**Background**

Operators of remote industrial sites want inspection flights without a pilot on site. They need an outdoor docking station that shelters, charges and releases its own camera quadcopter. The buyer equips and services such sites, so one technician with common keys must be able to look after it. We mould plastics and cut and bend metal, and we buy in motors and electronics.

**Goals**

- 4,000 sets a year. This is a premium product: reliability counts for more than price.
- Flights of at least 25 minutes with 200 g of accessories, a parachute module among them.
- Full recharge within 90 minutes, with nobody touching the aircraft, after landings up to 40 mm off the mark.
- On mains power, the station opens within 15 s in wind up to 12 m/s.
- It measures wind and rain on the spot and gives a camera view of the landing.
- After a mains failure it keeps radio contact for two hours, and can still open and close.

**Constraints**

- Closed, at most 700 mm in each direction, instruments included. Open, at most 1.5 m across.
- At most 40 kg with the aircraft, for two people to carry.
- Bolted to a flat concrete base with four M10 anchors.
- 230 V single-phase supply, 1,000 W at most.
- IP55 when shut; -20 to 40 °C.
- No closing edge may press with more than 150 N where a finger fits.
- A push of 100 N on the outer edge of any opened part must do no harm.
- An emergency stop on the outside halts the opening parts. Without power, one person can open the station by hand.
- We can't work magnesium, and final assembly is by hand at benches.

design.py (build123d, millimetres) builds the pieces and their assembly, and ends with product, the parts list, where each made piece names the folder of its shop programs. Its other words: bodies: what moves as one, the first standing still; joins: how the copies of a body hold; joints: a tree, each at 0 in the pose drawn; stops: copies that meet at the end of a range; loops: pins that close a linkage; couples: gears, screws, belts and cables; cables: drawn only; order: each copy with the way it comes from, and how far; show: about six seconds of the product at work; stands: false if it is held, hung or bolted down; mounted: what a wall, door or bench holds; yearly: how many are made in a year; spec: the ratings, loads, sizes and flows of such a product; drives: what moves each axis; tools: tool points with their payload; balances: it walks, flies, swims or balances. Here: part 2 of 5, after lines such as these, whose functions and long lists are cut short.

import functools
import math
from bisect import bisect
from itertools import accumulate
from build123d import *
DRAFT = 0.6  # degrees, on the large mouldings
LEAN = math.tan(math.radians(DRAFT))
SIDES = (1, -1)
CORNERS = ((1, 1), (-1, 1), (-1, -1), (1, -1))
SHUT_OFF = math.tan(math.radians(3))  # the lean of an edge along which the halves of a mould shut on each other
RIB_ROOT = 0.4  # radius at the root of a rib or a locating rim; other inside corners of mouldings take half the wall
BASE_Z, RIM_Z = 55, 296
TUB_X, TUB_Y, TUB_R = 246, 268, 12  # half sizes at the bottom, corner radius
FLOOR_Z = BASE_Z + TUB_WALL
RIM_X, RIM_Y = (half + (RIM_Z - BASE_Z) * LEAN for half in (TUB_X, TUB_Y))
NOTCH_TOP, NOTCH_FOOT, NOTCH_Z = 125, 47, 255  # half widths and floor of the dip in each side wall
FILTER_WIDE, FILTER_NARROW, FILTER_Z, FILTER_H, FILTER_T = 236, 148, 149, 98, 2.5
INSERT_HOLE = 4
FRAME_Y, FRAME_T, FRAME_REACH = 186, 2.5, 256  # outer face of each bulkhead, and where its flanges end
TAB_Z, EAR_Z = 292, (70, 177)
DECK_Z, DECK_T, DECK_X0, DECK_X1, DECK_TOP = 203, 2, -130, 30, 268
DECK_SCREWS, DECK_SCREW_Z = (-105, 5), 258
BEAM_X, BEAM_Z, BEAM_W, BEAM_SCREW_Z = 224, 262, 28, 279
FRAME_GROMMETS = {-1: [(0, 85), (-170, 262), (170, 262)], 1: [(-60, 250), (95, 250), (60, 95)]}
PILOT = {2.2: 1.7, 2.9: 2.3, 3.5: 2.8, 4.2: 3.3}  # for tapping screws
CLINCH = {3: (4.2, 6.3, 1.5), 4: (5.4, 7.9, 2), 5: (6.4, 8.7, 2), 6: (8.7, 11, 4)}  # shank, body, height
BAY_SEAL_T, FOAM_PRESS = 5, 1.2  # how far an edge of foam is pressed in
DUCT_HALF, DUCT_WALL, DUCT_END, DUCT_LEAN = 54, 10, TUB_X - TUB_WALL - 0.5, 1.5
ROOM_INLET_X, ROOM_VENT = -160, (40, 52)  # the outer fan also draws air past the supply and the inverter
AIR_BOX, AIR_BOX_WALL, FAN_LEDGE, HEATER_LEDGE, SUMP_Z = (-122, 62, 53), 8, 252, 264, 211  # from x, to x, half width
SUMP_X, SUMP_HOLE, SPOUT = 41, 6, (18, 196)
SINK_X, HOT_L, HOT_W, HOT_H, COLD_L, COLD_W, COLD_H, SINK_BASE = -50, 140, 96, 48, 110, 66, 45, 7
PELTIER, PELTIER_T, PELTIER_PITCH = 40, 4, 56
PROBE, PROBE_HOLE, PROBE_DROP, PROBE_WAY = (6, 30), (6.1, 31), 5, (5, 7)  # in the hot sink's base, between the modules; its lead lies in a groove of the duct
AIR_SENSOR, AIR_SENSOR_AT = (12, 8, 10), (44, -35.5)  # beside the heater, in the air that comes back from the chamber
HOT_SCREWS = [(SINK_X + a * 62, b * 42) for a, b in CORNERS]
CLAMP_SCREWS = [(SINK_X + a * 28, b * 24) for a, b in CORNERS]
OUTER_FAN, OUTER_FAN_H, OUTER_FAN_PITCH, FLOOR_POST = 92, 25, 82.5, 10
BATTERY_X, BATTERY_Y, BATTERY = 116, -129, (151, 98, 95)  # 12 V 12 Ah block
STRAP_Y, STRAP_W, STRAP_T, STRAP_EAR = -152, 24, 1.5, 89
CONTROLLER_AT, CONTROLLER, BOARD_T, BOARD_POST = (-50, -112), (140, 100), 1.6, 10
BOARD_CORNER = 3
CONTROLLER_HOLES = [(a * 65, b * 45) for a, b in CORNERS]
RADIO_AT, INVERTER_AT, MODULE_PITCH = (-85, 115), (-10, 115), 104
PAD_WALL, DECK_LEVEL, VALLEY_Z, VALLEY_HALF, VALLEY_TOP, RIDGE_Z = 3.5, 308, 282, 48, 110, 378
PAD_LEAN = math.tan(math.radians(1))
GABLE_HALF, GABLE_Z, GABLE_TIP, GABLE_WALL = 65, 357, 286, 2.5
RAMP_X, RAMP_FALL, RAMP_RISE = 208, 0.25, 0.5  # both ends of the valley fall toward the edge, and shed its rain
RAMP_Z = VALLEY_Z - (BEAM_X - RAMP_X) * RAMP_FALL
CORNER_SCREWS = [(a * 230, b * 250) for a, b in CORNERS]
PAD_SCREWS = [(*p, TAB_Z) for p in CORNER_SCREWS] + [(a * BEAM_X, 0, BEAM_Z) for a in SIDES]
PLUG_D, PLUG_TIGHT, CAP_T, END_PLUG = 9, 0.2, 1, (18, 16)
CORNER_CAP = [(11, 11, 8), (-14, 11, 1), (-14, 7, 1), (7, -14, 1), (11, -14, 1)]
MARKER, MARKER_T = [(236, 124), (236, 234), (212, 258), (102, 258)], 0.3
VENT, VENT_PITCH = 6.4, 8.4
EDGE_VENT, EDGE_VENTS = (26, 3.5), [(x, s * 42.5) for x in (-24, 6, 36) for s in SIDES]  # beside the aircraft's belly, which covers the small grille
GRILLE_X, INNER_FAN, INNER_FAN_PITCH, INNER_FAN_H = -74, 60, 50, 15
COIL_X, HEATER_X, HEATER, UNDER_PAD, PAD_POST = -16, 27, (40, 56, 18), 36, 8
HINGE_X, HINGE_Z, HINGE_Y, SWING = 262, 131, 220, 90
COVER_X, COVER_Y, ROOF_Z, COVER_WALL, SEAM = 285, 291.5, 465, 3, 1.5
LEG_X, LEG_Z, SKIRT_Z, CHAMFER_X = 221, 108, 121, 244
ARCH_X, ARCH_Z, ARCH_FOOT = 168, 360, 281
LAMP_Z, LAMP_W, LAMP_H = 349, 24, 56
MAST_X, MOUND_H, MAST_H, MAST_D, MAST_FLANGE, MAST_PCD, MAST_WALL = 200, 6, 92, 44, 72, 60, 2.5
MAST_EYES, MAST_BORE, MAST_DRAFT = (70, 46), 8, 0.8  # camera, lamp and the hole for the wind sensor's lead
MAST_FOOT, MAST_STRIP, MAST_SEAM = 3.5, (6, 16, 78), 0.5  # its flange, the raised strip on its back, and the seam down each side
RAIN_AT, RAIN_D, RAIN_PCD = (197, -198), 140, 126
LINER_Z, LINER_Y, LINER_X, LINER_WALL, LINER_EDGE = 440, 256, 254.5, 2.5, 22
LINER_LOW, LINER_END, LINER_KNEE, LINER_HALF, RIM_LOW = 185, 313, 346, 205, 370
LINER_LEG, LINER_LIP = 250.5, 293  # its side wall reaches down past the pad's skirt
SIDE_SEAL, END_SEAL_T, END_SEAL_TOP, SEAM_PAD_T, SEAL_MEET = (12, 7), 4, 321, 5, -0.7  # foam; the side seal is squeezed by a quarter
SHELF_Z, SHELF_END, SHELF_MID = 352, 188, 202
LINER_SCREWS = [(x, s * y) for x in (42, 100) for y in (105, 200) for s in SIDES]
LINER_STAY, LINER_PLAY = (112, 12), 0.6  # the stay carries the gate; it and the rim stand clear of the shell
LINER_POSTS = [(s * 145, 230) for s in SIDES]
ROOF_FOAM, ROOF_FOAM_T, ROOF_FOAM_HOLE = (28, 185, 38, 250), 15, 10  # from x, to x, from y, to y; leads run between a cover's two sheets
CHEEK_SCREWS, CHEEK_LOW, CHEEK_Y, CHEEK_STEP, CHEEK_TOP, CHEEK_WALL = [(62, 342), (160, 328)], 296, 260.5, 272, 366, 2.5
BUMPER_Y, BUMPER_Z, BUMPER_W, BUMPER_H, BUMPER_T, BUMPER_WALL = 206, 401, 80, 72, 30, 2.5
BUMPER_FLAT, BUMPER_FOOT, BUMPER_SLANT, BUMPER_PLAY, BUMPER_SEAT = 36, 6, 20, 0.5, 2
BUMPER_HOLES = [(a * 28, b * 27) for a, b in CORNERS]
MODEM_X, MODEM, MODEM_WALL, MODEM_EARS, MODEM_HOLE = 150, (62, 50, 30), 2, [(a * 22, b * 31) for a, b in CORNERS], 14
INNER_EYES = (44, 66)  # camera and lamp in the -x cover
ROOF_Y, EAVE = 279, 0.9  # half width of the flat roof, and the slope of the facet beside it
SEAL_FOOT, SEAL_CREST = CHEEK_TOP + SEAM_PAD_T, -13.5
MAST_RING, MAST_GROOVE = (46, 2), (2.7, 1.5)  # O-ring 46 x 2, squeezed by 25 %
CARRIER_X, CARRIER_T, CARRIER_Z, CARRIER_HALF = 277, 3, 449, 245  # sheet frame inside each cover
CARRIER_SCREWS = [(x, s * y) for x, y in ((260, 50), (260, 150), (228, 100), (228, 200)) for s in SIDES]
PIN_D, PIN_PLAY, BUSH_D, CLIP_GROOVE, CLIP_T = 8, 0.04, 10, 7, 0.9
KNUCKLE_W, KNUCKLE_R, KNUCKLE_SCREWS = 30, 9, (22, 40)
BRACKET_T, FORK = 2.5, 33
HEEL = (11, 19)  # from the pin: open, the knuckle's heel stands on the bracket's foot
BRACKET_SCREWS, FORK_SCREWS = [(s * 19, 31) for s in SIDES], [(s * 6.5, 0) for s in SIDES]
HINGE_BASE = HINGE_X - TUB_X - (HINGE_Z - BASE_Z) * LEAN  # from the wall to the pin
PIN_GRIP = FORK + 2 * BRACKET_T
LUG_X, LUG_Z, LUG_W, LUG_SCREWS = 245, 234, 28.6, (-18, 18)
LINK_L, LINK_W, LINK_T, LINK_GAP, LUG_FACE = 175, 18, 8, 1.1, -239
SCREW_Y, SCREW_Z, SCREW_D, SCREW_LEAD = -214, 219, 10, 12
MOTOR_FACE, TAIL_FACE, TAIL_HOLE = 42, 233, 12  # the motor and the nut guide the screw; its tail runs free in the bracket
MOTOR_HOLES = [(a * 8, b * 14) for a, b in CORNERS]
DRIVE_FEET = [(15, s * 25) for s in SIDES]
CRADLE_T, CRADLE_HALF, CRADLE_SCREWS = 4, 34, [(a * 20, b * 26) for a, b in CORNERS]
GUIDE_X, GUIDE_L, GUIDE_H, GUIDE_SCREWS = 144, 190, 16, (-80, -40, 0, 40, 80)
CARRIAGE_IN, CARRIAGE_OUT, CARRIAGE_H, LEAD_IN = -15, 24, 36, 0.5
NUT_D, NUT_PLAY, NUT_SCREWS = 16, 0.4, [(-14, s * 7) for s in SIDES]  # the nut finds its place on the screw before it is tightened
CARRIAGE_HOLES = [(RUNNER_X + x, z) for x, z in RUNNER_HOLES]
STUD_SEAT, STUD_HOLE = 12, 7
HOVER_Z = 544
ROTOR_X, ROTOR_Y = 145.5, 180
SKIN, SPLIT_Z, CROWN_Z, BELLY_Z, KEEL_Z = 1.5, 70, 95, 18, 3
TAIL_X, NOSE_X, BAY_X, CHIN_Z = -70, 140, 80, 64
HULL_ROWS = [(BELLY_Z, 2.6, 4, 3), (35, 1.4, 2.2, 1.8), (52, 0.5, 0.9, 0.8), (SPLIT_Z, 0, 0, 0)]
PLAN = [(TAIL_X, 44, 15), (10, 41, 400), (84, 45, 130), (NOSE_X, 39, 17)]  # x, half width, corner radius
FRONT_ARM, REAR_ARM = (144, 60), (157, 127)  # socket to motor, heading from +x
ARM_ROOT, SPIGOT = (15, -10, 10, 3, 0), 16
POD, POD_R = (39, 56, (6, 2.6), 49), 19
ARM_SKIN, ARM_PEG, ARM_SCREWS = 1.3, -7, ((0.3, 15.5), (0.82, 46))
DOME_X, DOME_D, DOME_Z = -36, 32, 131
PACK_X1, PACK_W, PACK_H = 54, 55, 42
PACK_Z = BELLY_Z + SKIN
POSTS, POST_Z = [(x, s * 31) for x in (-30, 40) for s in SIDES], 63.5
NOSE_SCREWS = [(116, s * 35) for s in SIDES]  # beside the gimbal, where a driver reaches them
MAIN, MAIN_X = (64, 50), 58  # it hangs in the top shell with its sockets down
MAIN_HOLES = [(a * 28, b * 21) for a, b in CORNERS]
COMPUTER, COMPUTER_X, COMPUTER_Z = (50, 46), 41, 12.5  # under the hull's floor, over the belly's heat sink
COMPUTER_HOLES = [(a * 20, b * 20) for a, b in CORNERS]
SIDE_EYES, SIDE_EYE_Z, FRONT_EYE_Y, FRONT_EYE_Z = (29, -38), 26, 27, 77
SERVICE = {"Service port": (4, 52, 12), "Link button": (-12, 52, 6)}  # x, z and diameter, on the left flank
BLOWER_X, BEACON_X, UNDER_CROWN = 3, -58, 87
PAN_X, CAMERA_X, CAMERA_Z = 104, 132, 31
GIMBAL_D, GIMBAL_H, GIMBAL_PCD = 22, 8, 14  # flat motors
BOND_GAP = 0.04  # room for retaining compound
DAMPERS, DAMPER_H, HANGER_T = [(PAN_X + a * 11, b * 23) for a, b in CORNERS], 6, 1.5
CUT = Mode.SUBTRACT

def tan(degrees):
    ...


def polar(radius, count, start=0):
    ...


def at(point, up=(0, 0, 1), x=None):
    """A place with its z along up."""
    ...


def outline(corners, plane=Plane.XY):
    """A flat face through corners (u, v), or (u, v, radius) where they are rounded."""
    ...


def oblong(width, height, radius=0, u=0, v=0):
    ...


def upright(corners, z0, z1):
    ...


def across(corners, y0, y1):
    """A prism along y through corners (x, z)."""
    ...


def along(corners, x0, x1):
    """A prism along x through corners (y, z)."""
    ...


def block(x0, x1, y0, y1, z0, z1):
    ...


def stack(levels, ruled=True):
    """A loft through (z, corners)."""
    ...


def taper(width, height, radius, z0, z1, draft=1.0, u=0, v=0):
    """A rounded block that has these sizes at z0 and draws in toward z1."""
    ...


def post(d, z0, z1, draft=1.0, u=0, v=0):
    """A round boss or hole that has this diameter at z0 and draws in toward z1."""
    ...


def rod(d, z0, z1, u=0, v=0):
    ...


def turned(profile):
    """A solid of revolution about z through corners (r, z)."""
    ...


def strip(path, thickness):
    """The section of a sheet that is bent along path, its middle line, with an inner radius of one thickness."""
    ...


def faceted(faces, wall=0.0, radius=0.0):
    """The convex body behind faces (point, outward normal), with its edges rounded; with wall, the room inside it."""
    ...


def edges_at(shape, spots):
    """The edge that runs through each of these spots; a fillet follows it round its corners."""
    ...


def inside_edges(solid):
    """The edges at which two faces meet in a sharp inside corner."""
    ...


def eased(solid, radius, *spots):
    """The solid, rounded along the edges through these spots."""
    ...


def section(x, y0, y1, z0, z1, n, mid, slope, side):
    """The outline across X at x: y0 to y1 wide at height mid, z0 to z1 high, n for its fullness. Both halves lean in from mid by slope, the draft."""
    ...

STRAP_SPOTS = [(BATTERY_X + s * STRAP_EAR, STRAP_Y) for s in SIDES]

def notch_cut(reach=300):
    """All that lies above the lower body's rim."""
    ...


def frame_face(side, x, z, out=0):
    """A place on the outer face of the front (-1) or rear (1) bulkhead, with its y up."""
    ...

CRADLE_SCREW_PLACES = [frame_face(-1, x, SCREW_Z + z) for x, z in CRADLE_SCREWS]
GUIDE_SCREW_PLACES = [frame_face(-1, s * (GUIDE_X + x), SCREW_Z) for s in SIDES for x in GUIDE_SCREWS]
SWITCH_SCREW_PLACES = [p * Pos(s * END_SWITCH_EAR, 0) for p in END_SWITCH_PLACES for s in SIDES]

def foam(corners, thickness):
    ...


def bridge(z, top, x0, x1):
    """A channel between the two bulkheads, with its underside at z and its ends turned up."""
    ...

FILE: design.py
CONTROLLER_POSTS = [(CONTROLLER_AT[0] + x, CONTROLLER_AT[1] + y) for x, y in CONTROLLER_HOLES]
MODULE_SCREWS = [(x, y + s * MODULE_PITCH / 2) for x, y in (RADIO_AT, INVERTER_AT) for s in SIDES]


def make_cooler_deck():
    with BuildPart() as deck:
        add(bridge(DECK_Z, DECK_TOP, DECK_X0, DECK_X1))
        with BuildSketch(Plane.XY.offset(DECK_Z)):
            with Locations((SINK_X, 0)):
                RectangleRounded(COLD_L - 4, COLD_W + 2, 4)
            for spots, d in ((HOT_SCREWS, 4.5), (CONTROLLER_POSTS, CLINCH[3][0]), (MODULE_SCREWS, PILOT[3.5])):
                with Locations(*spots):
                    Circle(d / 2)
            with Locations(STRAP_SPOTS[1]):
                RectangleRounded(12, 16, 4)  # a driver reaches the battery's strap through it
        extrude(amount=DECK_T, mode=CUT)
        add([frame_face(s, x, DECK_SCREW_Z) * rod(PILOT[4.2], 0, -6) for s in SIDES for x in DECK_SCREWS], mode=CUT)
        add([p * rod(10, 0, -6) for p in GUIDE_SCREW_PLACES + CRADLE_SCREW_PLACES + SWITCH_SCREW_PLACES if DECK_X0 < p.position.X < DECK_X1 and p.position.Z > DECK_Z], mode=CUT)
        add(across(oblong(36, 34, 8, FRAME_GROMMETS[1][0][0], FRAME_GROMMETS[1][0][1] - 4), FRAME_Y - 8, FRAME_Y), mode=CUT)
    return deck.part


def make_pad_beam():
    with BuildPart() as beam:
        add(bridge(BEAM_Z - DECK_T, TAB_Z - 2, -BEAM_W / 2, BEAM_W / 2))
        add(rod(CLINCH[4][0], BEAM_Z - 4, BEAM_Z + 1), mode=CUT)
        add([frame_face(s, 0, BEAM_SCREW_Z) * rod(PILOT[4.2], 0, -6) for s in SIDES], mode=CUT)
    return beam.part


def make_battery_strap():
    t = STRAP_T
    x, top, ear = BATTERY[0] / 2 + 0.5 + t, BATTERY[2] + t / 2, FLOOR_POST + t / 2
    half = [(STRAP_EAR + 7, ear), (x, ear), (x, top)]
    with BuildPart() as strap:
        add(across(strip(half + [(-u, v) for u, v in half[::-1]], t), -STRAP_W / 2, STRAP_W / 2))
        add([rod(4.5, 0, 20, s * STRAP_EAR) for s in SIDES], mode=CUT)
    return strap.part


def duct_body(wall=0.0):
    """The tunnel of the outer air loop, from filter to filter; with wall, its outside."""
    end, top = DUCT_END + 5 * (not wall), DECK_Z - DUCT_WALL + wall
    mouths = [(end, FILTER_NARROW / 2 - 6 + (end - DUCT_END) * 0.4), (207, DUCT_HALF), (-188, DUCT_HALF), (-end, FILTER_WIDE / 2 - 6 + (end - DUCT_END))]
    plan = lambda more, less: [(x - less * x / end * (abs(x) == end), s * (y + more)) for s in SIDES for x, y in mouths[::s]]
    return stack([(FLOOR_Z - (not wall), plan(wall + 1.5, 0)), (top, plan(wall - 1.5, DUCT_LEAN * bool(wall)))])


def duct_notches():
    """Filtered air leaves the tunnel beside the supply, and comes back over the fan, where its lead and plug pass too."""
    wide, high = ROOM_VENT
    arch = lambda x, half, r: [(x - half, FLOOR_Z), (x + half, FLOOR_Z), *((x + s * (half - high * SHUT_OFF), FLOOR_Z + high, r) for s in SIDES)]
    return [across(arch(x, wide / 2, 6), *reach) & along(arch(0, 70, 0), -TUB_X, TUB_X) for x, reach in ((ROOM_INLET_X, (0, 80)), (SINK_X, (-80, 0)))]


def spout_hole():
    return post(SPOUT[0] + 1, DECK_Z, DECK_Z - DUCT_WALL, 2, SUMP_X)


def sink_pocket():
    return taper(HOT_L + 2, HOT_W + 2, 2, DECK_Z, DECK_Z - HOT_H, 3, SINK_X)


def probe_way():
    wide, deep = PROBE_WAY
    floor = [(SINK_X + s * (wide / 2 - deep * SHUT_OFF), DECK_Z - deep, 1.5) for s in SIDES]
    return across([(SINK_X - wide / 2, DECK_Z), (SINK_X + wide / 2, DECK_Z), *floor], -DUCT_HALF - DUCT_WALL, 0)


def make_air_duct():
    with BuildPart() as duct:
        add(duct_body(DUCT_WALL))
        add(duct_body(), mode=CUT)
        add(taper(OUTER_FAN + 20, 2 * DUCT_HALF + DUCT_WALL, 0, FLOOR_Z, DECK_Z - DUCT_WALL / 2, -1, SINK_X))  # a chimney: the fan draws only through the fins
        add([taper(OUTER_FAN + 2, OUTER_FAN + 2, 4, FLOOR_Z, DECK_Z - HOT_H, 1, SINK_X), sink_pocket(), spout_hole(), probe_way(), *duct_notches()], mode=CUT)
    return duct.part


AIR_BOX_Z, AIR_BOX_TOP = DECK_Z + DECK_T, VALLEY_Z - PAD_WALL + 1  # its rim is pressed against the pad
PELTIER_LEADS = [SINK_X + s * 42 for s in SIDES]
LEAD_WAYS = {"inner fan": (GRILLE_X - 14, -1, 2), "heater": (HEATER_X - 14, -1, 5), "coil": (COIL_X + 14, 1, 6.5), "air sensor": (AIR_SENSOR_AT[0], -1, 2.5)}  # x, side, width
LEAD_WAY_Z = 272


def air_box_upper_rooms():
    """The air comes down the throat through the heater, and goes up through the fan; rain and condensate run to the sump under the throat."""
    (x0, x1, half), (long, wide, _), end = AIR_BOX, HEATER, SINK_X + COLD_L / 2
    fan, inner, throat = INNER_FAN + 4, x1 - AIR_BOX_WALL, HEATER_X + long / 2 + 1
    rooms = [taper(inner - GRILLE_X + fan / 2 + 1, 2 * (half - AIR_BOX_WALL), 3, AIR_BOX_TOP, HEATER_LEDGE, 1, (inner + GRILLE_X - fan / 2 - 1) / 2)]
    mouth = lambda start, less: [(x, s * (wide / 2 + 1 - less), 2) for x, s in ((throat - less, 1), (start, 1), (start, -1), (throat - less, -1))]
    deep = HEATER_LEDGE - SUMP_Z
    rooms += [taper(fan, fan, 3, HEATER_LEDGE, FAN_LEDGE, 1, GRILLE_X), stack([(HEATER_LEDGE, mouth(end - 3.5, 0)), (SUMP_Z, mouth(end - 3.5 + deep * SHUT_OFF, deep * tan(1)))])]
    ways = [taper(width + 0.4, 3 * AIR_BOX_WALL, 0, AIR_BOX_TOP, LEAD_WAY_Z - 1.5, 1, x, side * half) for x, side, width in LEAD_WAYS.values()]
    return rooms + ways + [post(SUMP_HOLE + 1, SUMP_Z, SPOUT[1], 2, SUMP_X)]


def air_box_lower_rooms():
    """Room for the cold sink's base and fins, the heads of the screws and the modules' leads."""
    base = DECK_Z + PELTIER_T + SINK_BASE + 5
    rooms = [taper(COLD_L + 0.6, COLD_W + 0.6, 0, AIR_BOX_Z, base, 1, SINK_X), taper(COLD_L + 1.4, 42, 0, base, FAN_LEDGE + 1, 1, SINK_X)]
    return rooms + [post(9, AIR_BOX_Z, AIR_BOX_Z + 3, 2, *p) for p in HOT_SCREWS] + [taper(2, 30, 0, AIR_BOX_Z, AIR_BOX_Z + 2, 2, x, -45) for x in PELTIER_LEADS]


def make_air_box():
    x0, x1, half = AIR_BOX
    with BuildPart() as box:
        add([taper(x1 - x0, 2 * half, 6, AIR_BOX_Z, AIR_BOX_TOP, 1, (x0 + x1) / 2), post(SPOUT[0], AIR_BOX_Z, SPOUT[1], 2, SUMP_X)])
        add(air_box_upper_rooms() + air_box_lower_rooms(), mode=CUT)
    return box.part


def finned(width, base, height, count, fin, reach):
    """The section of a heat sink: its base on z = 0, and count fins spread over reach."""
    corners = [(-width / 2, 0), (width / 2, 0), (width / 2, base)]
    for k in range(count):
        y = reach / 2 - k * reach / (count - 1)
        corners += [(y + fin * 0.65, base), (y + fin * 0.45, height), (y - fin * 0.45, height), (y - fin * 0.65, base)]
    return corners + [(-width / 2, base)]


HOT_SECTION = finned(HOT_W, SINK_BASE + 3, HOT_H, 16, 1.4, HOT_W - 6)
COLD_SECTION = finned(COLD_W, SINK_BASE, COLD_H, 8, 1.4, 36)
PROBE_PLACE = at((0, HOT_W / 2, PROBE_DROP), (0, 1, 0))


def make_hot_sink():
    with BuildPart() as sink:
        add(along(HOT_SECTION, -HOT_L / 2, HOT_L / 2))
        add([rod(4, 0, SINK_BASE + 3, x - SINK_X, y) for x, y in HOT_SCREWS + CLAMP_SCREWS], mode=CUT)
        d, deep = PROBE_HOLE
        add(PROBE_PLACE * turned([(0, 0), (d / 2, 0), (d / 2, -deep), (0, -deep - 0.3 * d)]), mode=CUT)
    return sink.part


def make_cold_sink():
    with BuildPart() as sink:
        add(along(COLD_SECTION, -COLD_L / 2, COLD_L / 2))
        add([rod(4.5, 0, SINK_BASE, x - SINK_X, y) for x, y in CLAMP_SCREWS], mode=CUT)
    return sink.part


def bare_board(size, holes, d, thickness):
    with BuildPart() as board:
        with BuildSketch():
            RectangleRounded(*size, BOARD_CORNER)
            with Locations(*holes):
                Circle(d / 2, mode=CUT)
        extrude(amount=thickness)
    return board.part


def make_controller_board():
    return bare_board(CONTROLLER, CONTROLLER_HOLES, 3.2, BOARD_T)


# Landing pad


def pad_side(z):
    """How far the pad's skirt stands out at this height, from where it meets the rim."""
    return (RIM_Z - z) * PAD_LEAN


def hill_faces(side):
    faces = [((0, VALLEY_HALF - 1, VALLEY_Z), (0, -0.93, 1)), ((0, 0, RIDGE_Z), (0, 0, 1)), ((0, 190, RIDGE_Z), (0, 0.45, 1)), ((0, 253, DECK_LEVEL), (0, 1, 0.09)), ((0, 0, 252), (0, 0, -1))]
    for s in SIDES:
        faces += [((s * 225, 108, DECK_LEVEL), (s * 0.725, 0.689, 0.36)), ((s * 213, 0, VALLEY_Z), (s, 0, 0.5)), ((s * 110, 0, RIDGE_Z), (s * 0.28, 0, 1))]
    return [((x, side * y, z), (a, side * b, c)) for (x, y, z), (a, b, c) in faces]


def gable_flanks(draft=0.0):
    return [((s * GABLE_HALF, RIM_Y, RIM_Z), (s * (GABLE_Z - RIM_Z) / GABLE_HALF, draft, 1)) for s in SIDES]


@functools.cache
def pad_body(wall=0.0):
    """The pad as one solid; with wall, the room under it."""
    plan = lambda z, less=0: (z, oblong(2 * (RIM_X + pad_side(z) - wall - less), 2 * (RIM_Y + pad_side(z) - wall - less), max(TUB_R + 2.5 - wall - less, 2)))
    ease = lambda solid, *spots: eased(solid, wall / 2, *spots) if wall == PAD_WALL else solid  # the inside corners under the pad
    eave = DECK_LEVEL - 5 - wall / 2
    deck = ease(stack([plan(240 - wall), plan(eave), plan(DECK_LEVEL - wall, 5 - wall / 2)]), (RIM_X, 0, eave), (RIM_X - 2 * wall, 0, DECK_LEVEL))
    half = [(VALLEY_HALF + wall / 5, VALLEY_Z - wall), (2 * VALLEY_TOP - VALLEY_HALF + wall / 5, 2 * DECK_LEVEL - VALLEY_Z - wall)]
    deck -= along(half + [(-y, z) for y, z in half[::-1]], -300, 300)
    foot = (RAMP_X, VALLEY_HALF + wall / 4, VALLEY_Z - 1.03 * wall)
    ramp = faceted([(foot, (-RAMP_FALL, 0, -1)), *(((foot[0], s * foot[1], foot[2]), (-RAMP_FALL, s * RAMP_RISE, -1)) for s in SIDES), ((RAMP_X - 5, 0, 0), (-1, 0, 0))])
    deck -= [ramp, ramp.rotate(Axis.Z, 180)]
    deck = ease(deck, *((s * (RIM_X - wall), y, VALLEY_Z) for s in SIDES for y in (0, *(side * (VALLEY_HALF + VALLEY_TOP) / 2 for side in SIDES))))
    gable = faceted([*gable_flanks(), ((0, RIM_Y, RIM_Z), (0, 1, PAD_LEAN)), ((0, 222, 0), (0, -1, 0.02)), ((0, 0, 285 - 2 * wall), (0, 0, -1))], wall)
    gable = ease(gable, (0, RIM_Y - 20, GABLE_Z), *((s * GABLE_HALF / 2, RIM_Y, (GABLE_Z + RIM_Z) / 2) for s in SIDES))
    return deck.fuse(*(faceted(hill_faces(s), wall, 9) for s in SIDES), gable, gable.rotate(Axis.Z, 180)).clean()


CORNER_PLUG_PLACES = [Pos(*p, DECK_LEVEL) * Rot(0, 0, 90 * k) for k, p in enumerate(CORNER_SCREWS)]
END_PLUG_PLACES = [Rot(0, 0, turn) * Pos(BEAM_X, 0, RAMP_Z) for turn in (0, 180)]


def corner_cap(less=0.0):
    """It lies flush in the deck."""
    level = lambda z, inset: (z, [(x - math.copysign(inset, x), y - math.copysign(inset, y), r) for x, y, r in CORNER_CAP])
    return stack([level(0, less), level(-CAP_T, less + 0.1)])


def pad_wells():
    corners = [p * well for p in CORNER_PLUG_PLACES for well in (corner_cap(), post(PLUG_D, 0, TAB_Z + 3 - DECK_LEVEL))]
    return corners + [p * taper(*END_PLUG, 2, 3, BEAM_Z + 3 - RAMP_Z) for p in END_PLUG_PLACES]


def pad_vents():
    grids = [(GRILLE_X, range(-2, 4), range(-3, 4)), (HEATER_X, range(-1, 2), range(-1, 2))]
    squares = [(x + VENT_PITCH * i, VENT_PITCH * j) for x, columns, rows in grids for i in columns for j in rows if abs(i * j) < 9]
    return [taper(*size, 0, VALLEY_Z, VALLEY_Z - PAD_WALL, 2, *p) for size, places in (((VENT, VENT), squares), (EDGE_VENT, EDGE_VENTS)) for p in places]


UNDER_PAD_Z = VALLEY_Z - PAD_WALL - PAD_POST
INNER_FAN_SPOTS = [(GRILLE_X + a * INNER_FAN_PITCH / 2, b * INNER_FAN_PITCH / 2) for a, b in CORNERS]
EAR_SPOTS = [(x, s * UNDER_PAD) for x in (COIL_X, HEATER_X) for s in SIDES]


def make_landing_pad():
    flank = Plane((225, 108, DECK_LEVEL), (-0.689, 0.725, 0), (0.725, 0.689, 0.36))
    scoop = flank.location * stack([(0.5, oblong(96, 38, 17, 122, 24)), (-1, oblong(82, 24, 10, 122, 24))])
    scoops = [scoop, scoop.mirror(Plane.YZ), scoop.mirror(Plane.XZ), scoop.rotate(Axis.Z, 180)]
    with BuildPart() as pad:
        add(pad_body())
        fillet(inside_edges(pad.solid()), PAD_WALL / 2)
        add(pad_body(PAD_WALL), mode=CUT)
        add(notch_cut(), mode=Mode.INTERSECT)
        add(scoops, mode=CUT)
        add([post(PLUG_D + 5.5, DECK_LEVEL - 1, TAB_Z, 1, *p) for p in CORNER_SCREWS])
        add([p * taper(END_PLUG[0] + 5.5, END_PLUG[1] + 5.5, 4.5, 3, BEAM_Z - RAMP_Z) & pad_body(1) for p in END_PLUG_PLACES])
        add([*pad_wells(), *(rod(4.5, seat - 1, seat + 4, x, y) for x, y, seat in PAD_SCREWS)], mode=CUT)
        collar = lambda size, draft: taper(size, size, 3, VALLEY_Z - PAD_WALL, UNDER_PAD_Z, draft, GRILLE_X)
        add(collar(INNER_FAN + 2.4, 1) - collar(INNER_FAN - 2.4, -1))  # the fan blows only through the grille
        fillet(edges_at(pad, [(GRILLE_X, (INNER_FAN + s * 2.4) / 2, VALLEY_Z - PAD_WALL) for s in SIDES]), RIB_ROOT)
        add([post(7.5, VALLEY_Z - 2, UNDER_PAD_Z, 1, *p) for p in INNER_FAN_SPOTS + EAR_SPOTS])
        add([post(PILOT[3.5], UNDER_PAD_Z, VALLEY_Z - 2.5, 0.5, *p) for p in INNER_FAN_SPOTS + EAR_SPOTS], mode=CUT)
        add(pad_vents(), mode=CUT)
    return pad.part


def gable_body(wall=0.0):
    back = ((0, RIM_Y - 2 * wall, RIM_Z), (0, -1, -PAD_LEAN))
    front = ((0, GABLE_TIP, GABLE_Z), (0, 1, -(GABLE_TIP - RIM_Y - 3) / (GABLE_Z - RIM_Z)))
    return faceted([*gable_flanks(0.04), back, front, ((0, RIM_Y, RIM_Z + 1), (0, 0.04, -1))], wall)


def make_gable_cap():
    with BuildPart() as cap:
        add(gable_body())
        add(gable_body(GABLE_WALL), mode=CUT)
        fillet(inside_edges(cap.solid()), GABLE_WALL / 2)
    return cap.part


def make_screw_plug():
    r = PLUG_D / 2 + PLUG_TIGHT
    with BuildPart() as plug:
        add([corner_cap(0.1), turned([(0, -CAP_T), (r, -CAP_T), (r, -4), (r - 0.7, -5), (2.5, -5), (2.3, -2), (0, -2)])])
    return plug.part


def make_end_plug():
    long, wide = (size + 2 * PLUG_TIGHT for size in END_PLUG)
    with BuildPart() as plug:
        add(taper(long, wide, 2, 3, -7))
        add(taper(long - 5, wide - 5, 1, -7, -4, 3), mode=CUT)
        split(bisect_by=Plane((0, 0, 0), z_dir=(RAMP_FALL, 0, 1)), keep=Keep.BOTTOM)
    return plug.part


def marker_corners(hand):
    return [(x, hand * y, 2) for x, y in MARKER]


def marker(hand):
    with BuildPart() as film:
        add(upright(marker_corners(hand), 0, MARKER_T))
    return film.part


def make_left_marker():
    return marker(1)


def make_right_marker():
    return marker(-1)


# Covers

COVERS = [Rot(0, 0, turn) * Pos(HINGE_X, 0, HINGE_Z) * Rot(0, SWING, 0) * Pos(-HINGE_X, 0, -HINGE_Z) for turn in (0, 180)]
LAMP_PLACES = [at(Vector(265.5, s * (CHAMFER_X + COVER_Y - 265.5), LEG_Z) + Vector(-LEAN / 2**0.5, -s * LEAN / 2**0.5, 1) * (LAMP_Z - LEG_Z), (1, s, LEAN * 2**0.5), (-s, 1, 0)) for s in SIDES]
RAIN_HOLES = polar(RAIN_PCD / 2, 6, 30)
RAIN_SCREWS = [(RAIN_AT[0] + x, RAIN_AT[1] + y) for x, y in RAIN_HOLES]
MAST_SCREWS = polar(MAST_PCD / 2, 4, 45)


@functools.cache
def cover_body(wall=0.0):
    """The cover as one solid that runs on past its seam and its lower edge; with wall, the room inside it."""
    faces = [((0, 0, ROOF_Z), (0, 0, 1)), ((COVER_X, 0, SKIRT_Z), (1, 0, LEAN)), ((273, 0, ROOF_Z), (1, 0, EAVE)), ((0, 0, 40), (0, 0, -1)), ((-70, 0, 0), (-1, 0, 0))]
    for s in SIDES:
        faces += [((0, s * COVER_Y, LEG_Z), (0, s, LEAN)), ((CHAMFER_X, s * COVER_Y, LEG_Z), (1, s, LEAN * 2**0.5))]
        faces += [((0, s * ROOF_Y, ROOF_Z), (0, s, EAVE)), ((217, s * ROOF_Y, ROOF_Z), (1, s, 0.667))]
    return faceted(faces, wall, 7)


COVER_EDGE = [(SEAM - 20 * LEAN, ROOF_Z + 20), (SEAM + (ROOF_Z - ARCH_Z) * LEAN, ARCH_Z), (ARCH_X, ARCH_Z, 12), (LEG_X, ARCH_FOOT, 14), (LEG_X + (ARCH_FOOT - LEG_Z) * LEAN, LEG_Z, 3), (CHAMFER_X, LEG_Z), (COVER_X + 4.1, SKIRT_Z + 1.3)]


def lamp_windows(reach=1):
    return [p * upright(oblong(LAMP_W, LAMP_H, 5), -COVER_WALL - 1, reach) for p in LAMP_PLACES]


def gauge_holes():
    holes = [post(PILOT[3.5], ROOF_Z, ROOF_Z - 10, 0.5, *p) for p in RAIN_SCREWS] + [post(14, ROOF_Z + 1, ROOF_Z - 4, 2, *RAIN_AT)]
    return holes + [post(PILOT[2.9], ROOF_Z + MOUND_H, ROOF_Z - 3, 0.5, MAST_X + x, y) for x, y in MAST_SCREWS]


def mound(wall=0.0):
    return Pos(MAST_X, 0, ROOF_Z - wall) * turned([(0, -1), (53, -1), (MAST_FLANGE / 2 + 1, MOUND_H), (0, MOUND_H)])


def cover_shell(gauges):
    under = ROOF_Z - COVER_WALL
    with BuildPart() as shell:
        add(cover_body())
        add(cover_body(COVER_WALL), mode=CUT)
        add(across([*COVER_EDGE, (COVER_X + 4.1, ROOF_Z + 20)], -310, 310), mode=Mode.INTERSECT)
        add(lamp_windows(), mode=CUT)
        bosses = [(p, LINER_Z + LINER_WALL) for p in LINER_SCREWS] + [(p, CARRIER_Z) for p in CARRIER_SCREWS]
        add([post(8, z, under + 1, -DRAFT, *p) for p, z in bosses])
        add([post(PILOT[4.2] + 0.1, z, under, 0.5, *p) for p, z in bosses], mode=CUT)
        if gauges:
            add(mound())
            add(mound(COVER_WALL), mode=CUT)
            add([post(7.5, under + 1, ROOF_Z - 12, 1, *p) for p in RAIN_SCREWS] + [post(6.5, ROOF_Z + MOUND_H - 1, ROOF_Z - 5, 1, MAST_X + x, y) for x, y in MAST_SCREWS])
            add([*gauge_holes(), post(14, ROOF_Z, ROOF_Z + 10, 2, MAST_X, 12)], mode=CUT)
    return shell.part


def make_gauge_cover():
    return cover_shell(True)


def make_plain_cover():
    return cover_shell(False)


def liner_end(side, x, z, out=0):
    """A place on the inside of the liner's end wall, looking into the cover."""
    return at((x, side * (LINER_Y + (LINER_Z - z) * LEAN), z), (0, -side, -LEAN), (1, 0, 0)) * Pos(0, 0, out)


def liner_side(x, base, y, z):
    """A place on a wall of the liner that stands at x where z = base, looking into the cover."""
    return at((x + (base - z) * LEAN, y, z), (-1, 0, -LEAN), (0, 1, 0))


BUMPER_PLACES = [liner_side(SHELF_END, SHELF_Z, s * BUMPER_Y, BUMPER_Z) * Rot(0, 0, 90 - 90 * s) for s in SIDES]
LINER_POST_PLACES = [liner_side(LINER_X, z, y, z) for y, z in LINER_POSTS]
CHEEK_SCREW_PLACES = [liner_end(s, x, z) for s in SIDES for x, z in CHEEK_SCREWS]
LINER_HOLES = [(p * Pos(*spot), INSERT_HOLE) for p in BUMPER_PLACES for spot in BUMPER_HOLES] + [(p, 4.5) for p in LINER_POST_PLACES] + [(p, 3.2) for p in CHEEK_SCREW_PLACES]


@functools.cache
def liner_body(wall=0.0):
    """The room inside the liner, run on past its edges; with wall, its outside."""
    faces = [((0, 0, LINER_Z), (0, 0, 1)), ((LINER_X, 0, LINER_POSTS[0][1]), (1, 0, LEAN)), ((0, 0, 120), (0, 0, -1)), ((-40, 0, 0), (-1, 0, 0))]
    room = faceted(faces + [((0, s * LINER_Y, LINER_Z), (0, s, LEAN)) for s in SIDES], -wall, 3)
    half = [(SHELF_MID + wall, 126 + wall / 4, 20 + wall), (SHELF_END + wall, 158 + wall / 4, 20 - wall), (SHELF_END + wall, 280), (300, 280)]
    shelf = outline(half + [(x, -y, *r) for x, y, *r in half[::-1]], Plane.XY.offset(SHELF_Z + wall))
    return room - Solid.extrude(shelf, (-100 * LEAN, 0, 100))


def camera_hump(wall=0.0):
    x, floor = sum(INNER_EYES) / 2 + 1, LINER_Z - 6 - wall
    return eased(taper(52 + 2 * wall, 34 + 2 * wall, 8 + wall, LINER_Z + LINER_WALL - wall / 2, floor, 15, x), LINER_WALL / 2 + wall, (x, 14 + wall, floor))


def liner_edge(z, behind=0.0):
    """The corner (x, z) at this height on the liner's edge along the seam."""
    return LINER_EDGE + (LINER_Z - z) * SHUT_OFF + behind, z


LINER_EDGES = [liner_edge(LINER_Z + 24), liner_edge(LINER_KNEE), (62, LINER_END), (LINER_LEG - (LINER_END - LINER_LIP) * SHUT_OFF, LINER_END), (LINER_LEG, LINER_LIP)]
LINER_EDGES += [(LINER_LEG + 1.5, LINER_LOW), (280, LINER_LOW), (280, LINER_Z + 24)]


def liner_rim():
    """The flange that shuts the gap to the shell along the seam."""
    plate = across([liner_edge(RIM_LOW), liner_edge(RIM_LOW, LINER_WALL), liner_edge(ROOF_Z, LINER_WALL), liner_edge(ROOF_Z)], -300, 300)
    return plate & cover_body(COVER_WALL + LINER_PLAY)


def liner_corners():
    """What is cut from both lower corners of the side wall, to pass the hinge and the link."""
    low = LINER_LOW - 1
    return [along([(s * (LINER_HALF - (LINER_LIP - low) * SHUT_OFF), low), (s * LINER_HALF, LINER_LIP), (s * 400, LINER_LIP), (s * 400, low)], 0, 400) for s in SIDES]

def liner(modem):
    with BuildPart() as shell:
        add([liner_body(LINER_WALL), liner_rim()])
        add(liner_body(), mode=CUT)
        add(across(LINER_EDGES, -300, 300), mode=Mode.INTERSECT)
        if modem:
            add(camera_hump(LINER_WALL))
        fillet(inside_edges(shell.solid()), LINER_WALL / 2)
        add(post(4.4, LINER_Z + 1, ROOF_Z - COVER_WALL - LINER_PLAY, 1, *LINER_STAY))
        add(liner_corners(), mode=CUT)
        add([rod(4.5, LINER_Z - 1, LINER_Z + 4, *p) for p in LINER_SCREWS] + [p * rod(d, 1, -LINER_WALL - 1) for p, d in LINER_HOLES], mode=CUT)
        if modem:
            add(camera_hump(), mode=CUT)
            add([rod(d, LINER_Z - 10, LINER_Z - 5, x) for x, d in zip(INNER_EYES, (16.1, 10.1))] + [rod(MODEM_HOLE, LINER_Z - 1, LINER_Z + 4, MODEM_X + 21)], mode=CUT)
            add([post(6.5, LINER_Z + 1, LINER_Z + 9, 1, MODEM_X + x, y) for x, y in MODEM_EARS])
            add([post(PILOT[2.9], LINER_Z, LINER_Z + 10, 0.5, MODEM_X + x, y) for x, y in MODEM_EARS], mode=CUT)
    return shell.part


def make_plain_liner():
    return liner(False)


def make_modem_liner():
    return liner(True)


def side_seal_corners():
    """(y, depth under the rim): it meets the pad's skirt all along, and dips with it."""
    end, high = LINER_Y - END_SEAL_T + (LINER_Z - RIM_Z - SIDE_SEAL[0]) * LEAN, SIDE_SEAL[0]
    low = [(NOTCH_FOOT, RIM_Z - NOTCH_Z), (NOTCH_TOP, 0), (end, 0)]
    half = low + [(y - 2 * (y < end), v - high) for y, v in low[::-1]]
    return half + [(-y, v) for y, v in half[::-1]]


def make_side_seal():
    return foam(side_seal_corners(), SIDE_SEAL[1])


def end_seal_corners():
    """(x, z): its edge is pressed on the pad's corner, deck and gable, and at the seam on its fellow."""
    rise, deck, skirt = (GABLE_Z - RIM_Z) / GABLE_HALF, DECK_LEVEL - FOAM_PRESS, RIM_X - FOAM_PRESS
    apex, wall = GABLE_Z - FOAM_PRESS * math.hypot(1, rise), LINER_X - 1
    pressed = [(SEAL_MEET, apex), (0, apex), ((apex - deck) / rise, deck), (skirt - 4.3, deck), (skirt, deck - 4.3), (skirt, RIM_Z)]
    return pressed + [(wall, RIM_Z), (wall, END_SEAL_TOP), (66, END_SEAL_TOP), (35, 350), (35, SEAL_FOOT), (SEAL_MEET, SEAL_FOOT)]


def make_end_seal():
    return foam(end_seal_corners(), END_SEAL_T)


# It lies on the cheek, and shuts the gap from the end seal to the foot of the seam seal
SEAM_PAD = (liner_edge(RIM_LOW, 0.8)[0] - SEAL_MEET, 30)


def make_seam_pad():
    return foam(oblong(*SEAM_PAD), SEAM_PAD_T)


def make_roof_foam():
    """It insulates one half of a cover's roof; turned over, it fits the other half. Its holes pass the bosses of the liner and the rain gauge."""
    x0, x1, y0, y1 = ROOF_FOAM
    bosses = [p for p in LINER_SCREWS if p[1] > 0] + [(x, -y) for x, y in RAIN_SCREWS if x < x1]
    with BuildPart() as sheet:
        add(block(x0, x1, y0, y1, 0, ROOF_FOAM_T))
        add([rod(ROOF_FOAM_HOLE, 0, ROOF_FOAM_T, *p) for p in bosses], mode=CUT)
    return sheet.part


def modem_body(wall=0.0):
    return taper(MODEM[0] - 2 * wall, MODEM[1] - 2 * wall, 7 - wall, 0, wall - MODEM[2], 2)


def make_modem_lid():
    with BuildPart() as lid:
        add([modem_body(), *(taper(10, 18, 4.5, 0, -2.5, 3, x, y * 0.88) for x, y in MODEM_EARS)])
        add(eased(modem_body(MODEM_WALL), MODEM_WALL / 2, (0, MODEM[1] / 2, -MODEM[2])), mode=CUT)
        with BuildSketch(Plane.XY.offset(-MODEM[2])):
            with GridLocations(5, 0, 9, 1):
                Rectangle(2.5, 28)
        extrude(amount=MODEM_WALL, mode=CUT)
        add([rod(3.2, -3, 0, *p) for p in MODEM_EARS], mode=CUT)
    return lid.part


def cheek_faces():
    """Outer face, gable edge, lower edge, leg edge, top edge and seam edge of the cheek at +y."""
    rise, y = (GABLE_Z - RIM_Z) / GABLE_HALF, LINER_Y
    return [((0, 285.3, CHEEK_TOP), (0, 1, -0.16)), ((GABLE_HALF + 3, y, RIM_Z), (-rise, 0.03, -1)), ((0, 272, CHEEK_LOW), (0, 0.03, -1)), ((LEG_X - 4, y, CHEEK_LOW), (1, 0.03, 0.62)), ((0, 285, CHEEK_TOP), (0, 0.03, 1)), ((3, 285, 0), (-1, 0.03, 0))]


def cheek_room(wall=CHEEK_WALL):
    return faceted([*cheek_faces(), ((0, 240, 0), (0, -1, 0))], wall)


def cheek_back():
    """What lies behind the cheek: it stands on the liner, and steps out over the lower body's wall."""
    return along([(200, 250), (CHEEK_STEP, 250), (CHEEK_STEP, LINER_END - 1.6 - (CHEEK_STEP - CHEEK_Y) * SHUT_OFF), (CHEEK_Y, LINER_END - 1.6), (CHEEK_Y, 400), (200, 400)], -40, 260)


def make_left_cheek():
    bosses = [liner_end(1, x, z, -LINER_WALL) for x, z in CHEEK_SCREWS]
    with BuildPart() as cheek:
        add(faceted([*cheek_faces(), ((0, 250, 0), (0, -1, 0))]))
        add(cheek_room(), mode=CUT)
        fillet(inside_edges(cheek.solid()), CHEEK_WALL / 2)
        add(cheek_back(), mode=CUT)
        add([p * post(5.6, 0, -22, -0.8) & faceted([cheek_faces()[0]], 1) for p in bosses])
        add([p * post(PILOT[2.9], 0, -22, 0.6) & cheek_room() for p in bosses], mode=CUT)
    return cheek.part


def make_right_cheek():
    with BuildPart() as cheek:
        add(make_left_cheek())
        mirror(about=Plane.XZ, mode=Mode.REPLACE)
    return cheek.part


def bumper_body(wall=0.0):
    """Its x runs toward the cover's end, and its z into the cover."""
    slant, reach = math.radians(BUMPER_SLANT), POD_R + BUMPER_PLAY
    back = SHELF_END - (BUMPER_Z - SHELF_Z) * LEAN
    touch = (ROTOR_Y + reach * math.sin(slant) - BUMPER_Y, 0, back - ROTOR_X - reach * math.cos(slant))
    faces = [((0, 0, -2 * wall), (0, 0, -1)), ((0, 0, BUMPER_T), (0, 0, 1)), (touch, (-math.sin(slant), 0, math.cos(slant)))]
    for s in SIDES:
        faces += [((s * BUMPER_W / 2, 0, 0), (s, 0, 0.05)), ((0, s * BUMPER_H / 2, 0), (0, s, 0.05))]
        faces += [((0, s * BUMPER_H / 2, BUMPER_FOOT), (0, s * (BUMPER_T - BUMPER_FOOT), (BUMPER_H - BUMPER_FLAT) / 2))]
    return faceted(faces, wall)


def bumper_wells():
    return [post(7.4, BUMPER_T, BUMPER_SEAT, 1, *p) for p in BUMPER_HOLES]


def make_blade_bumper():
    with BuildPart() as bumper:
        add(bumper_body())
        add(bumper_body(BUMPER_WALL), mode=CUT)
        fillet(inside_edges(bumper.solid()), BUMPER_WALL / 2)
        add([post(10.5, 0, BUMPER_T, -1, *p) & bumper_body(BUMPER_WALL / 2) for p in BUMPER_HOLES])
        add(bumper_wells() + [rod(3.4, 0, BUMPER_SEAT, *p) for p in BUMPER_HOLES], mode=CUT)
    return bumper.part


def make_lamp_lens():
    with BuildPart() as lens:
        add([taper(LAMP_W - 0.4, LAMP_H - 0.4, 4.8, -COVER_WALL, 0, 2), taper(LAMP_W + 6, LAMP_H + 6, 6, -COVER_WALL, -COVER_WALL - 1.5, 2)])
        add(taper(LAMP_W - 4.4, LAMP_H - 4.4, 3, -COVER_WALL - 1.5, -1.8, 2), mode=CUT)
    return lens.part


# The seal's sections: x from the seam, and how far its two faces lie inside the shell; its crest presses 1 into the other cover
SEAL_ROWS = [(-17.5, 2, 4.9), (SEAL_CREST, -1, 5), (3, 0, 4.7), (20, 0, 4.4)]


def seam_arch(wall):
    """Corners (y, z) of the line that runs along the seam, so far inside the cover's outer face."""
    top, radius = ROOF_Z - wall, max(7 - wall, 0.5)
    eave = ROOF_Y - wall * (math.hypot(1, EAVE) - EAVE)
    side = lambda z: COVER_Y - wall - (z - LEG_Z) * LEAN
    drop = (side(top) - eave) / (EAVE - LEAN)
    half = [(side(SEAL_FOOT), SEAL_FOOT, 0), (side(top - drop), top - drop, radius), (eave, top, radius)]
    return half + [(-y, z, r) for y, z, r in half[::-1]]


def make_seam_seal():
    sections = [outline(seam_arch(COVER_WALL + outer) + seam_arch(COVER_WALL + inner)[::-1], Plane.YZ.offset(x)) for x, outer, inner in SEAL_ROWS]
    with BuildPart() as seal:
        add(Solid.make_loft([face.outer_wire() for face in sections], True))
    return seal.part


def make_cover_carrier():
    t, x, half = CARRIER_T, CARRIER_X - CARRIER_T / 2, CARRIER_HALF - 2 * CARRIER_T
    edge = [(half, HINGE_Z), (half, 392), (214, 425), (214, CARRIER_Z - 2 * t)]
    with BuildPart() as carrier:
        add(along(edge + [(-y, z) for y, z in edge[::-1]], x - t / 2, x + t / 2))
        add(across(strip([(x, 430), (x, CARRIER_Z - t / 2), (216, CARRIER_Z - t / 2)], t), -214, 214))
        add([upright(strip([(x, s * (half - 10)), (x, s * (CARRIER_HALF - t / 2)), (CARRIER_X - 20, s * (CARRIER_HALF - t / 2))], t), 156, 388) for s in SIDES])
        add(along(oblong(230, 190, 20, 0, 295), x - t, x + t), mode=CUT)
        holes = [(s * HINGE_Y, HINGE_Z + z, 5.5) for s in SIDES for z in KNUCKLE_SCREWS] + [(s * (LUG_FACE + LUG_W / 2), LUG_Z + z, 5.5) for s in SIDES for z in LUG_SCREWS]
        add([at((x, y, z), (1, 0, 0)) * rod(d, -t, t) for y, z, d in holes + [(*p, 7.1) for p in LINER_POSTS]], mode=CUT)
        add([rod(4.8, CARRIER_Z - t - 1, CARRIER_Z + 1, *p) for p in CARRIER_SCREWS], mode=CUT)
    return carrier.part


MAST_EYE_HOLES = [(at((0, 0, z), (-1, 0, 0)), d) for z, d in zip(MAST_EYES, (16.1, 10.1))]


def mast_room(wall=MAST_WALL):
    return eased(post(MAST_D - 2 * wall, 0, MAST_H - wall, MAST_DRAFT), MAST_WALL / 2, (0, MAST_D / 2, MAST_H))


def mast_moulding():
    with BuildPart() as mast:
        add([post(MAST_D, 0, MAST_H, MAST_DRAFT), post(MAST_FLANGE, 0, MAST_FOOT, 5)])
        fillet(inside_edges(mast.solid()), MAST_WALL / 2)
        notch = lambda z, side: (z, [(x, y + side * (MAST_D / 2 - z * tan(MAST_DRAFT))) for x, y in polar(MAST_SEAM, 4)])
        add([stack([notch(MAST_FOOT + MAST_WALL, s), notch(MAST_H, s)]) for s in SIDES], mode=CUT)
        add(taper(*MAST_STRIP[:2], 1, 0, MAST_STRIP[2], MAST_DRAFT, MAST_D / 2 - 2.4))
        r, (wide, deep) = sum(MAST_RING) / 2, MAST_GROOVE
        add([mast_room(), turned([(r - wide / 2, 0), (r + wide / 2, 0), (r + wide / 2, deep), (r - wide / 2, deep)])], mode=CUT)
        add([rod(3.2, 0, 4, *p) for p in MAST_SCREWS] + [rod(3.4, MAST_H - 3, MAST_H, 0, s * 11) for s in SIDES], mode=CUT)
        add([p * rod(d, 0, 30) for p, d in MAST_EYE_HOLES], mode=CUT)
    return mast.part


def make_wind_mast():
    with BuildPart() as mast:
        add(mast_moulding())
        add(rod(MAST_BORE, MAST_H - MAST_WALL, MAST_H), mode=CUT)
    return mast.part


# Hinges and cover drives

BACK = CARRIER_X - CARRIER_T


def make_hinge_bracket():
    t, y, top = BRACKET_T, FORK / 2 + BRACKET_T / 2, BRACKET_SCREWS[0][1]
    flat = FORK / 2 - t
    with BuildPart() as bracket:
        add(across(strip([(-y, HINGE_BASE + 9), (-y, t / 2), (y, t / 2), (y, HINGE_BASE + 9)], t), -10, 10))
        add(along([(-11, -1), (11, -1), (10, 0), (10, HINGE_BASE + 9, 6), (-10, HINGE_BASE + 9, 6), (-10, 0)], -30, 30), mode=Mode.INTERSECT)
        edge = [(flat, -HEEL[1] - 2, 2), (flat, top - 12, 2), (29, top - 12, 4), (29, top + 11, 4)]
        add(upright(edge + [(-u, *rest) for u, *rest in edge[::-1]], 0, t))
        add([rod(5.5, 0, t, *p) for p in BRACKET_SCREWS] + [rod(4.5, 0, t, *p) for p in FORK_SCREWS] + [at((0, 0, HINGE_BASE), (1, 0, 0)) * rod(PIN_D, -30, 30)], mode=CUT)
    return bracket.part


HEEL_FACE = [(x, BRACKET_T - HINGE_BASE - x * LEAN, 0.5) for x in HEEL]
KNUCKLE_SECTION = [(-KNUCKLE_R, -KNUCKLE_R, KNUCKLE_R), (HEEL[0] - 4, -KNUCKLE_R, 2), *HEEL_FACE, (HEEL[1], -1, 1), (BACK - HINGE_X, -1, 0.5)]
KNUCKLE_SECTION += [(BACK - HINGE_X, 46, 1), (3, 46, 2), (3, KNUCKLE_R, 2), (-KNUCKLE_R, KNUCKLE_R, KNUCKLE_R)]
LUG_SECTION = [(-KNUCKLE_R, -KNUCKLE_R, KNUCKLE_R), (BACK - LUG_X - 10, -KNUCKLE_R, 3), (BACK - LUG_X - 10, -26, 2), (BACK - LUG_X, -26, 1), (BACK - LUG_X, 26, 1), (BACK - LUG_X - 10, 26, 2), (BACK - LUG_X - 10, KNUCKLE_R, 3), (-KNUCKLE_R, KNUCKLE_R, KNUCKLE_R)]


def eye_block(corners, width, bore, back, screws):
    with BuildPart() as eye:
        add(across(corners, -width / 2, width / 2))
        add(at((0, 0, 0), (0, 1, 0)) * rod(bore, -width, width), mode=CUT)
        add([at((back, 0, z), (1, 0, 0)) * rod(5, 0, -11) for z in screws], mode=CUT)
    return eye.part


def make_hinge_knuckle():
    return eye_block(KNUCKLE_SECTION, KNUCKLE_W, BUSH_D, BACK - HINGE_X, KNUCKLE_SCREWS)


def make_drive_lug():
    return eye_block(LUG_SECTION, LUG_W, PIN_D, BACK - LUG_X, LUG_SCREWS)


def pin_end(r, grip):
    """The grooved end of a pin whose clip lies at z = -grip."""
    groove, tip = -grip - CLIP_T - 0.05, -grip - CLIP_T - 2.3
    return [(r, -grip), (CLIP_GROOVE / 2, -grip), (CLIP_GROOVE / 2, groove), (r, groove), (r, tip + 0.6), (r - 0.6, tip), (0, tip)]


PIN_R, STUD_R, STUD_GRIP = (PIN_D - PIN_PLAY) / 2, (STUD_HOLE - BOND_GAP) / 2, LINK_T + LINK_GAP + 0.2
PIN_PROFILE = [(0, 2), (5.5, 2), (6, 1.5), (6, 0), (PIN_R, 0), *pin_end(PIN_R, PIN_GRIP + 0.2)]
STUD_PROFILE = [(0, STUD_SEAT), (STUD_R - 0.5, STUD_SEAT), (STUD_R, STUD_SEAT - 0.5), (STUD_R, 0), (PIN_R, 0), *pin_end(PIN_R, STUD_GRIP)]


def make_pivot_pin():
    with BuildPart() as pin:
        add(turned(PIN_PROFILE))
    return pin.part


def make_link_stud():
    with BuildPart() as stud:
        add(turned(STUD_PROFILE))
    return stud.part


def make_drive_link():
    with BuildPart() as link:
        with BuildSketch():
            SlotCenterToCenter(LINK_L, LINK_W)
            with GridLocations(LINK_L, 0, 2, 1):
                Circle(BUSH_D / 2, mode=CUT)
        extrude(amount=LINK_T)
    return link.part


SCREW_OUT = -SCREW_Y - FRAME_Y  # from the bulkhead to the lead screw


def make_motor_cradle():
    t = CRADLE_T
    x, end = MOTOR_FACE + t / 2, -SCREW_OUT - 18
    with BuildPart() as cradle:
        add(upright(strip([(-x, end), (-x, -t / 2), (x, -t / 2), (x, end)], t), -CRADLE_HALF, CRADLE_HALF))
        add([at((0, y - SCREW_OUT, z), (1, 0, 0)) * rod(d, -x - t, x + t) for y, z, d in [(0, 0, 13), *((*p, 4.5) for p in MOTOR_HOLES)]], mode=CUT)
        add([at((u, 0, z), (0, -1, 0)) * rod(4.5, -1, t + 1) for u, z in CRADLE_SCREWS], mode=CUT)
    return cradle.part


def make_drive_bracket():
    t = BRACKET_T
    with BuildPart() as bracket:
        add(upright(strip([(t / 2, -SCREW_OUT - 18), (t / 2, -t / 2), (23, -t / 2)], t), -32, 32))
        add(along([(-17, -18, 2), (1, -18), (1, 18), (-17, 18, 2)], -1, 30), mode=CUT)  # the guide's block runs between the two feet
        add(at((0, -SCREW_OUT, 0), (1, 0, 0)) * rod(TAIL_HOLE, -1, 4), mode=CUT)
        add([at((x, 0, z), (0, -1, 0)) * rod(4.5, -1, 4) for x, z in DRIVE_FEET], mode=CUT)
    return bracket.part


CARRIAGE_BACK, CARRIAGE_FACE = SCREW_OUT - GUIDE_H, LUG_FACE - SCREW_Y  # y from the lead screw


def make_carriage():
    with BuildPart() as carriage:
        add(block(CARRIAGE_IN, CARRIAGE_OUT, CARRIAGE_FACE, CARRIAGE_BACK, -CARRIAGE_H / 2, CARRIAGE_H / 2))
        with Locations(at((CARRIAGE_IN, 0, 0), (-1, 0, 0))):
            CounterSinkHole(NUT_D / 2, NUT_D / 2 + LEAD_IN, counter_sink_angle=90)
        add([at((CARRIAGE_IN, y, z), (1, 0, 0)) * rod(3, 0, 7) for y, z in NUT_SCREWS], mode=CUT)
        with Locations(Plane.XZ.offset(-CARRIAGE_FACE)):
            CounterSinkHole(STUD_HOLE / 2, STUD_HOLE / 2 + LEAD_IN, -CARRIAGE_FACE, 90)
            with Locations(*CARRIAGE_HOLES):
                CounterSinkHole(1.7, 3.4, counter_sink_angle=90)
    return carriage.part


# Aircraft

AIRCRAFT = Pos(0, 0, HOVER_Z)
ROTOR_SPOTS = [(a * ROTOR_X, b * ROTOR_Y) for a, b in CORNERS]  # front left, rear left, rear right, front right
ARM_KINDS = [FRONT_ARM if a > 0 else REAR_ARM for a, b in CORNERS]
ARM_PLACES = [Pos(x, y, SPLIT_Z) * Rot(0, 0, math.copysign(heading, y)) * Pos(-long, 0, 0) for (x, y), (long, heading) in zip(ROTOR_SPOTS, ARM_KINDS)]
PEG_SPOTS = [tuple((p * Pos(ARM_PEG, 0, 0)).position)[:2] for p in ARM_PLACES]
PEG_Z, SOCKET_FOOT = SPLIT_Z + ARM_ROOT[1], SPLIT_Z - 12.8  # one screw clamps the floor of each arm between a boss of the hull and one of the top shell
SIDE_EYE_PLACES = [at((x, s * (39.9 + abs(x - 10) / 40), SIDE_EYE_Z), (0, s, 0)) for x in SIDE_EYES for s in SIDES]
FRONT_EYE_PLACES = [at((NOSE_X - 1, s * FRONT_EYE_Y, FRONT_EYE_Z), (1, s * 0.3, 0.2)) for s in SIDES]
BLOWER_SPOTS = [(BLOWER_X + s * 12, s * 12) for s in SIDES]
GNSS_SPOTS = [(DOME_X, s * 21) for s in SIDES]
HULL_SLOT_X, HULL_SLOT = 70, (12, 34)  # the cameras' leads pass it, and are plugged in from below
SERVICE_PLACES = [(at((x, 41 + (10 - x) / 40, z), (0, 1, 0)), d) for x, z, d in SERVICE.values()]
COMPUTER_SCREWS = [(COMPUTER_X + x, y) for x, y in COMPUTER_HOLES]
MAIN_SCREWS = [(MAIN_X + x, y) for x, y in MAIN_HOLES]


def plan(flank, tail, nose, wall=0.0):
    shifts, bends = (tail + wall, 0, -nose / 2, -nose - wall), (-1, 1, -1, -1)
    half = [(x + dx, y - flank - wall, r + bend * (wall + flank / 3)) for (x, y, r), dx, bend in zip(PLAN, shifts, bends)]
    return half[::-1] + [(x, -y, r) for x, y, r in half]


def socket(side, bore=False):
    """One half of the sleeve that takes an arm's root, or its bore."""
    half, low, high, n, _ = ARM_ROOT
    rows = [(-36, 0.15, 0.05), (1, 0.15, 0.05)] if bore else [(-36, 4.5, 3.2), (0, 1.7, 1.7)]
    return Solid.make_loft([section(x, -half - wider, half + wider, low - higher, high + higher, n, 0, tan(2), side) for x, wider, higher in rows], True)


def gimbal_bay(wall=0.0):
    return across([(BAY_X - 1 - wall, 0), (200, 0), (200, CHIN_Z + wall), (BAY_X - wall, CHIN_Z + wall, 7 + wall)], -60, 60)


@functools.cache
def hull_body(wall=0.0):
    return stack([(z + wall * (z == BELLY_Z), plan(*less, wall)) for z, *less in HULL_ROWS], False) - gimbal_bay(wall)


def hull_room():
    return eased(hull_body(SKIN), SKIN / 2, (TAIL_X, 0, PACK_Z), (BAY_X, 0, PACK_Z), (NOSE_X, 0, CHIN_Z + SKIN))


def pack_notch(reach=5):
    return along([(s * (PACK_W / 2 + 0.3 + lean), z) for s, lean, z in ((-1, 0, PACK_Z), (1, 0, PACK_Z), (1, 0.6, SPLIT_Z + 1), (-1, 0.6, SPLIT_Z + 1))], TAIL_X - reach, TAIL_X + 10)


def hull_openings():
    """Holes that enter the hull from below."""
    holes = [post(PILOT[2.2], BELLY_Z, BELLY_Z + 7, 0.5, *p) for p in POSTS] + [rod(2.4, SOCKET_FOOT, PEG_Z, *p) for p in PEG_SPOTS]
    holes += [post(PILOT[2.2], COMPUTER_Z, COMPUTER_Z + 5.9, 0.5, *p) for p in COMPUTER_SCREWS]
    return holes + [rod(d, CHIN_Z - 1, CHIN_Z + SKIN, *p) for p, d in [((PAN_X, 0), GIMBAL_D + 3), *((p, 2.4) for p in NOSE_SCREWS), *((p, 4) for p in DAMPERS)]]
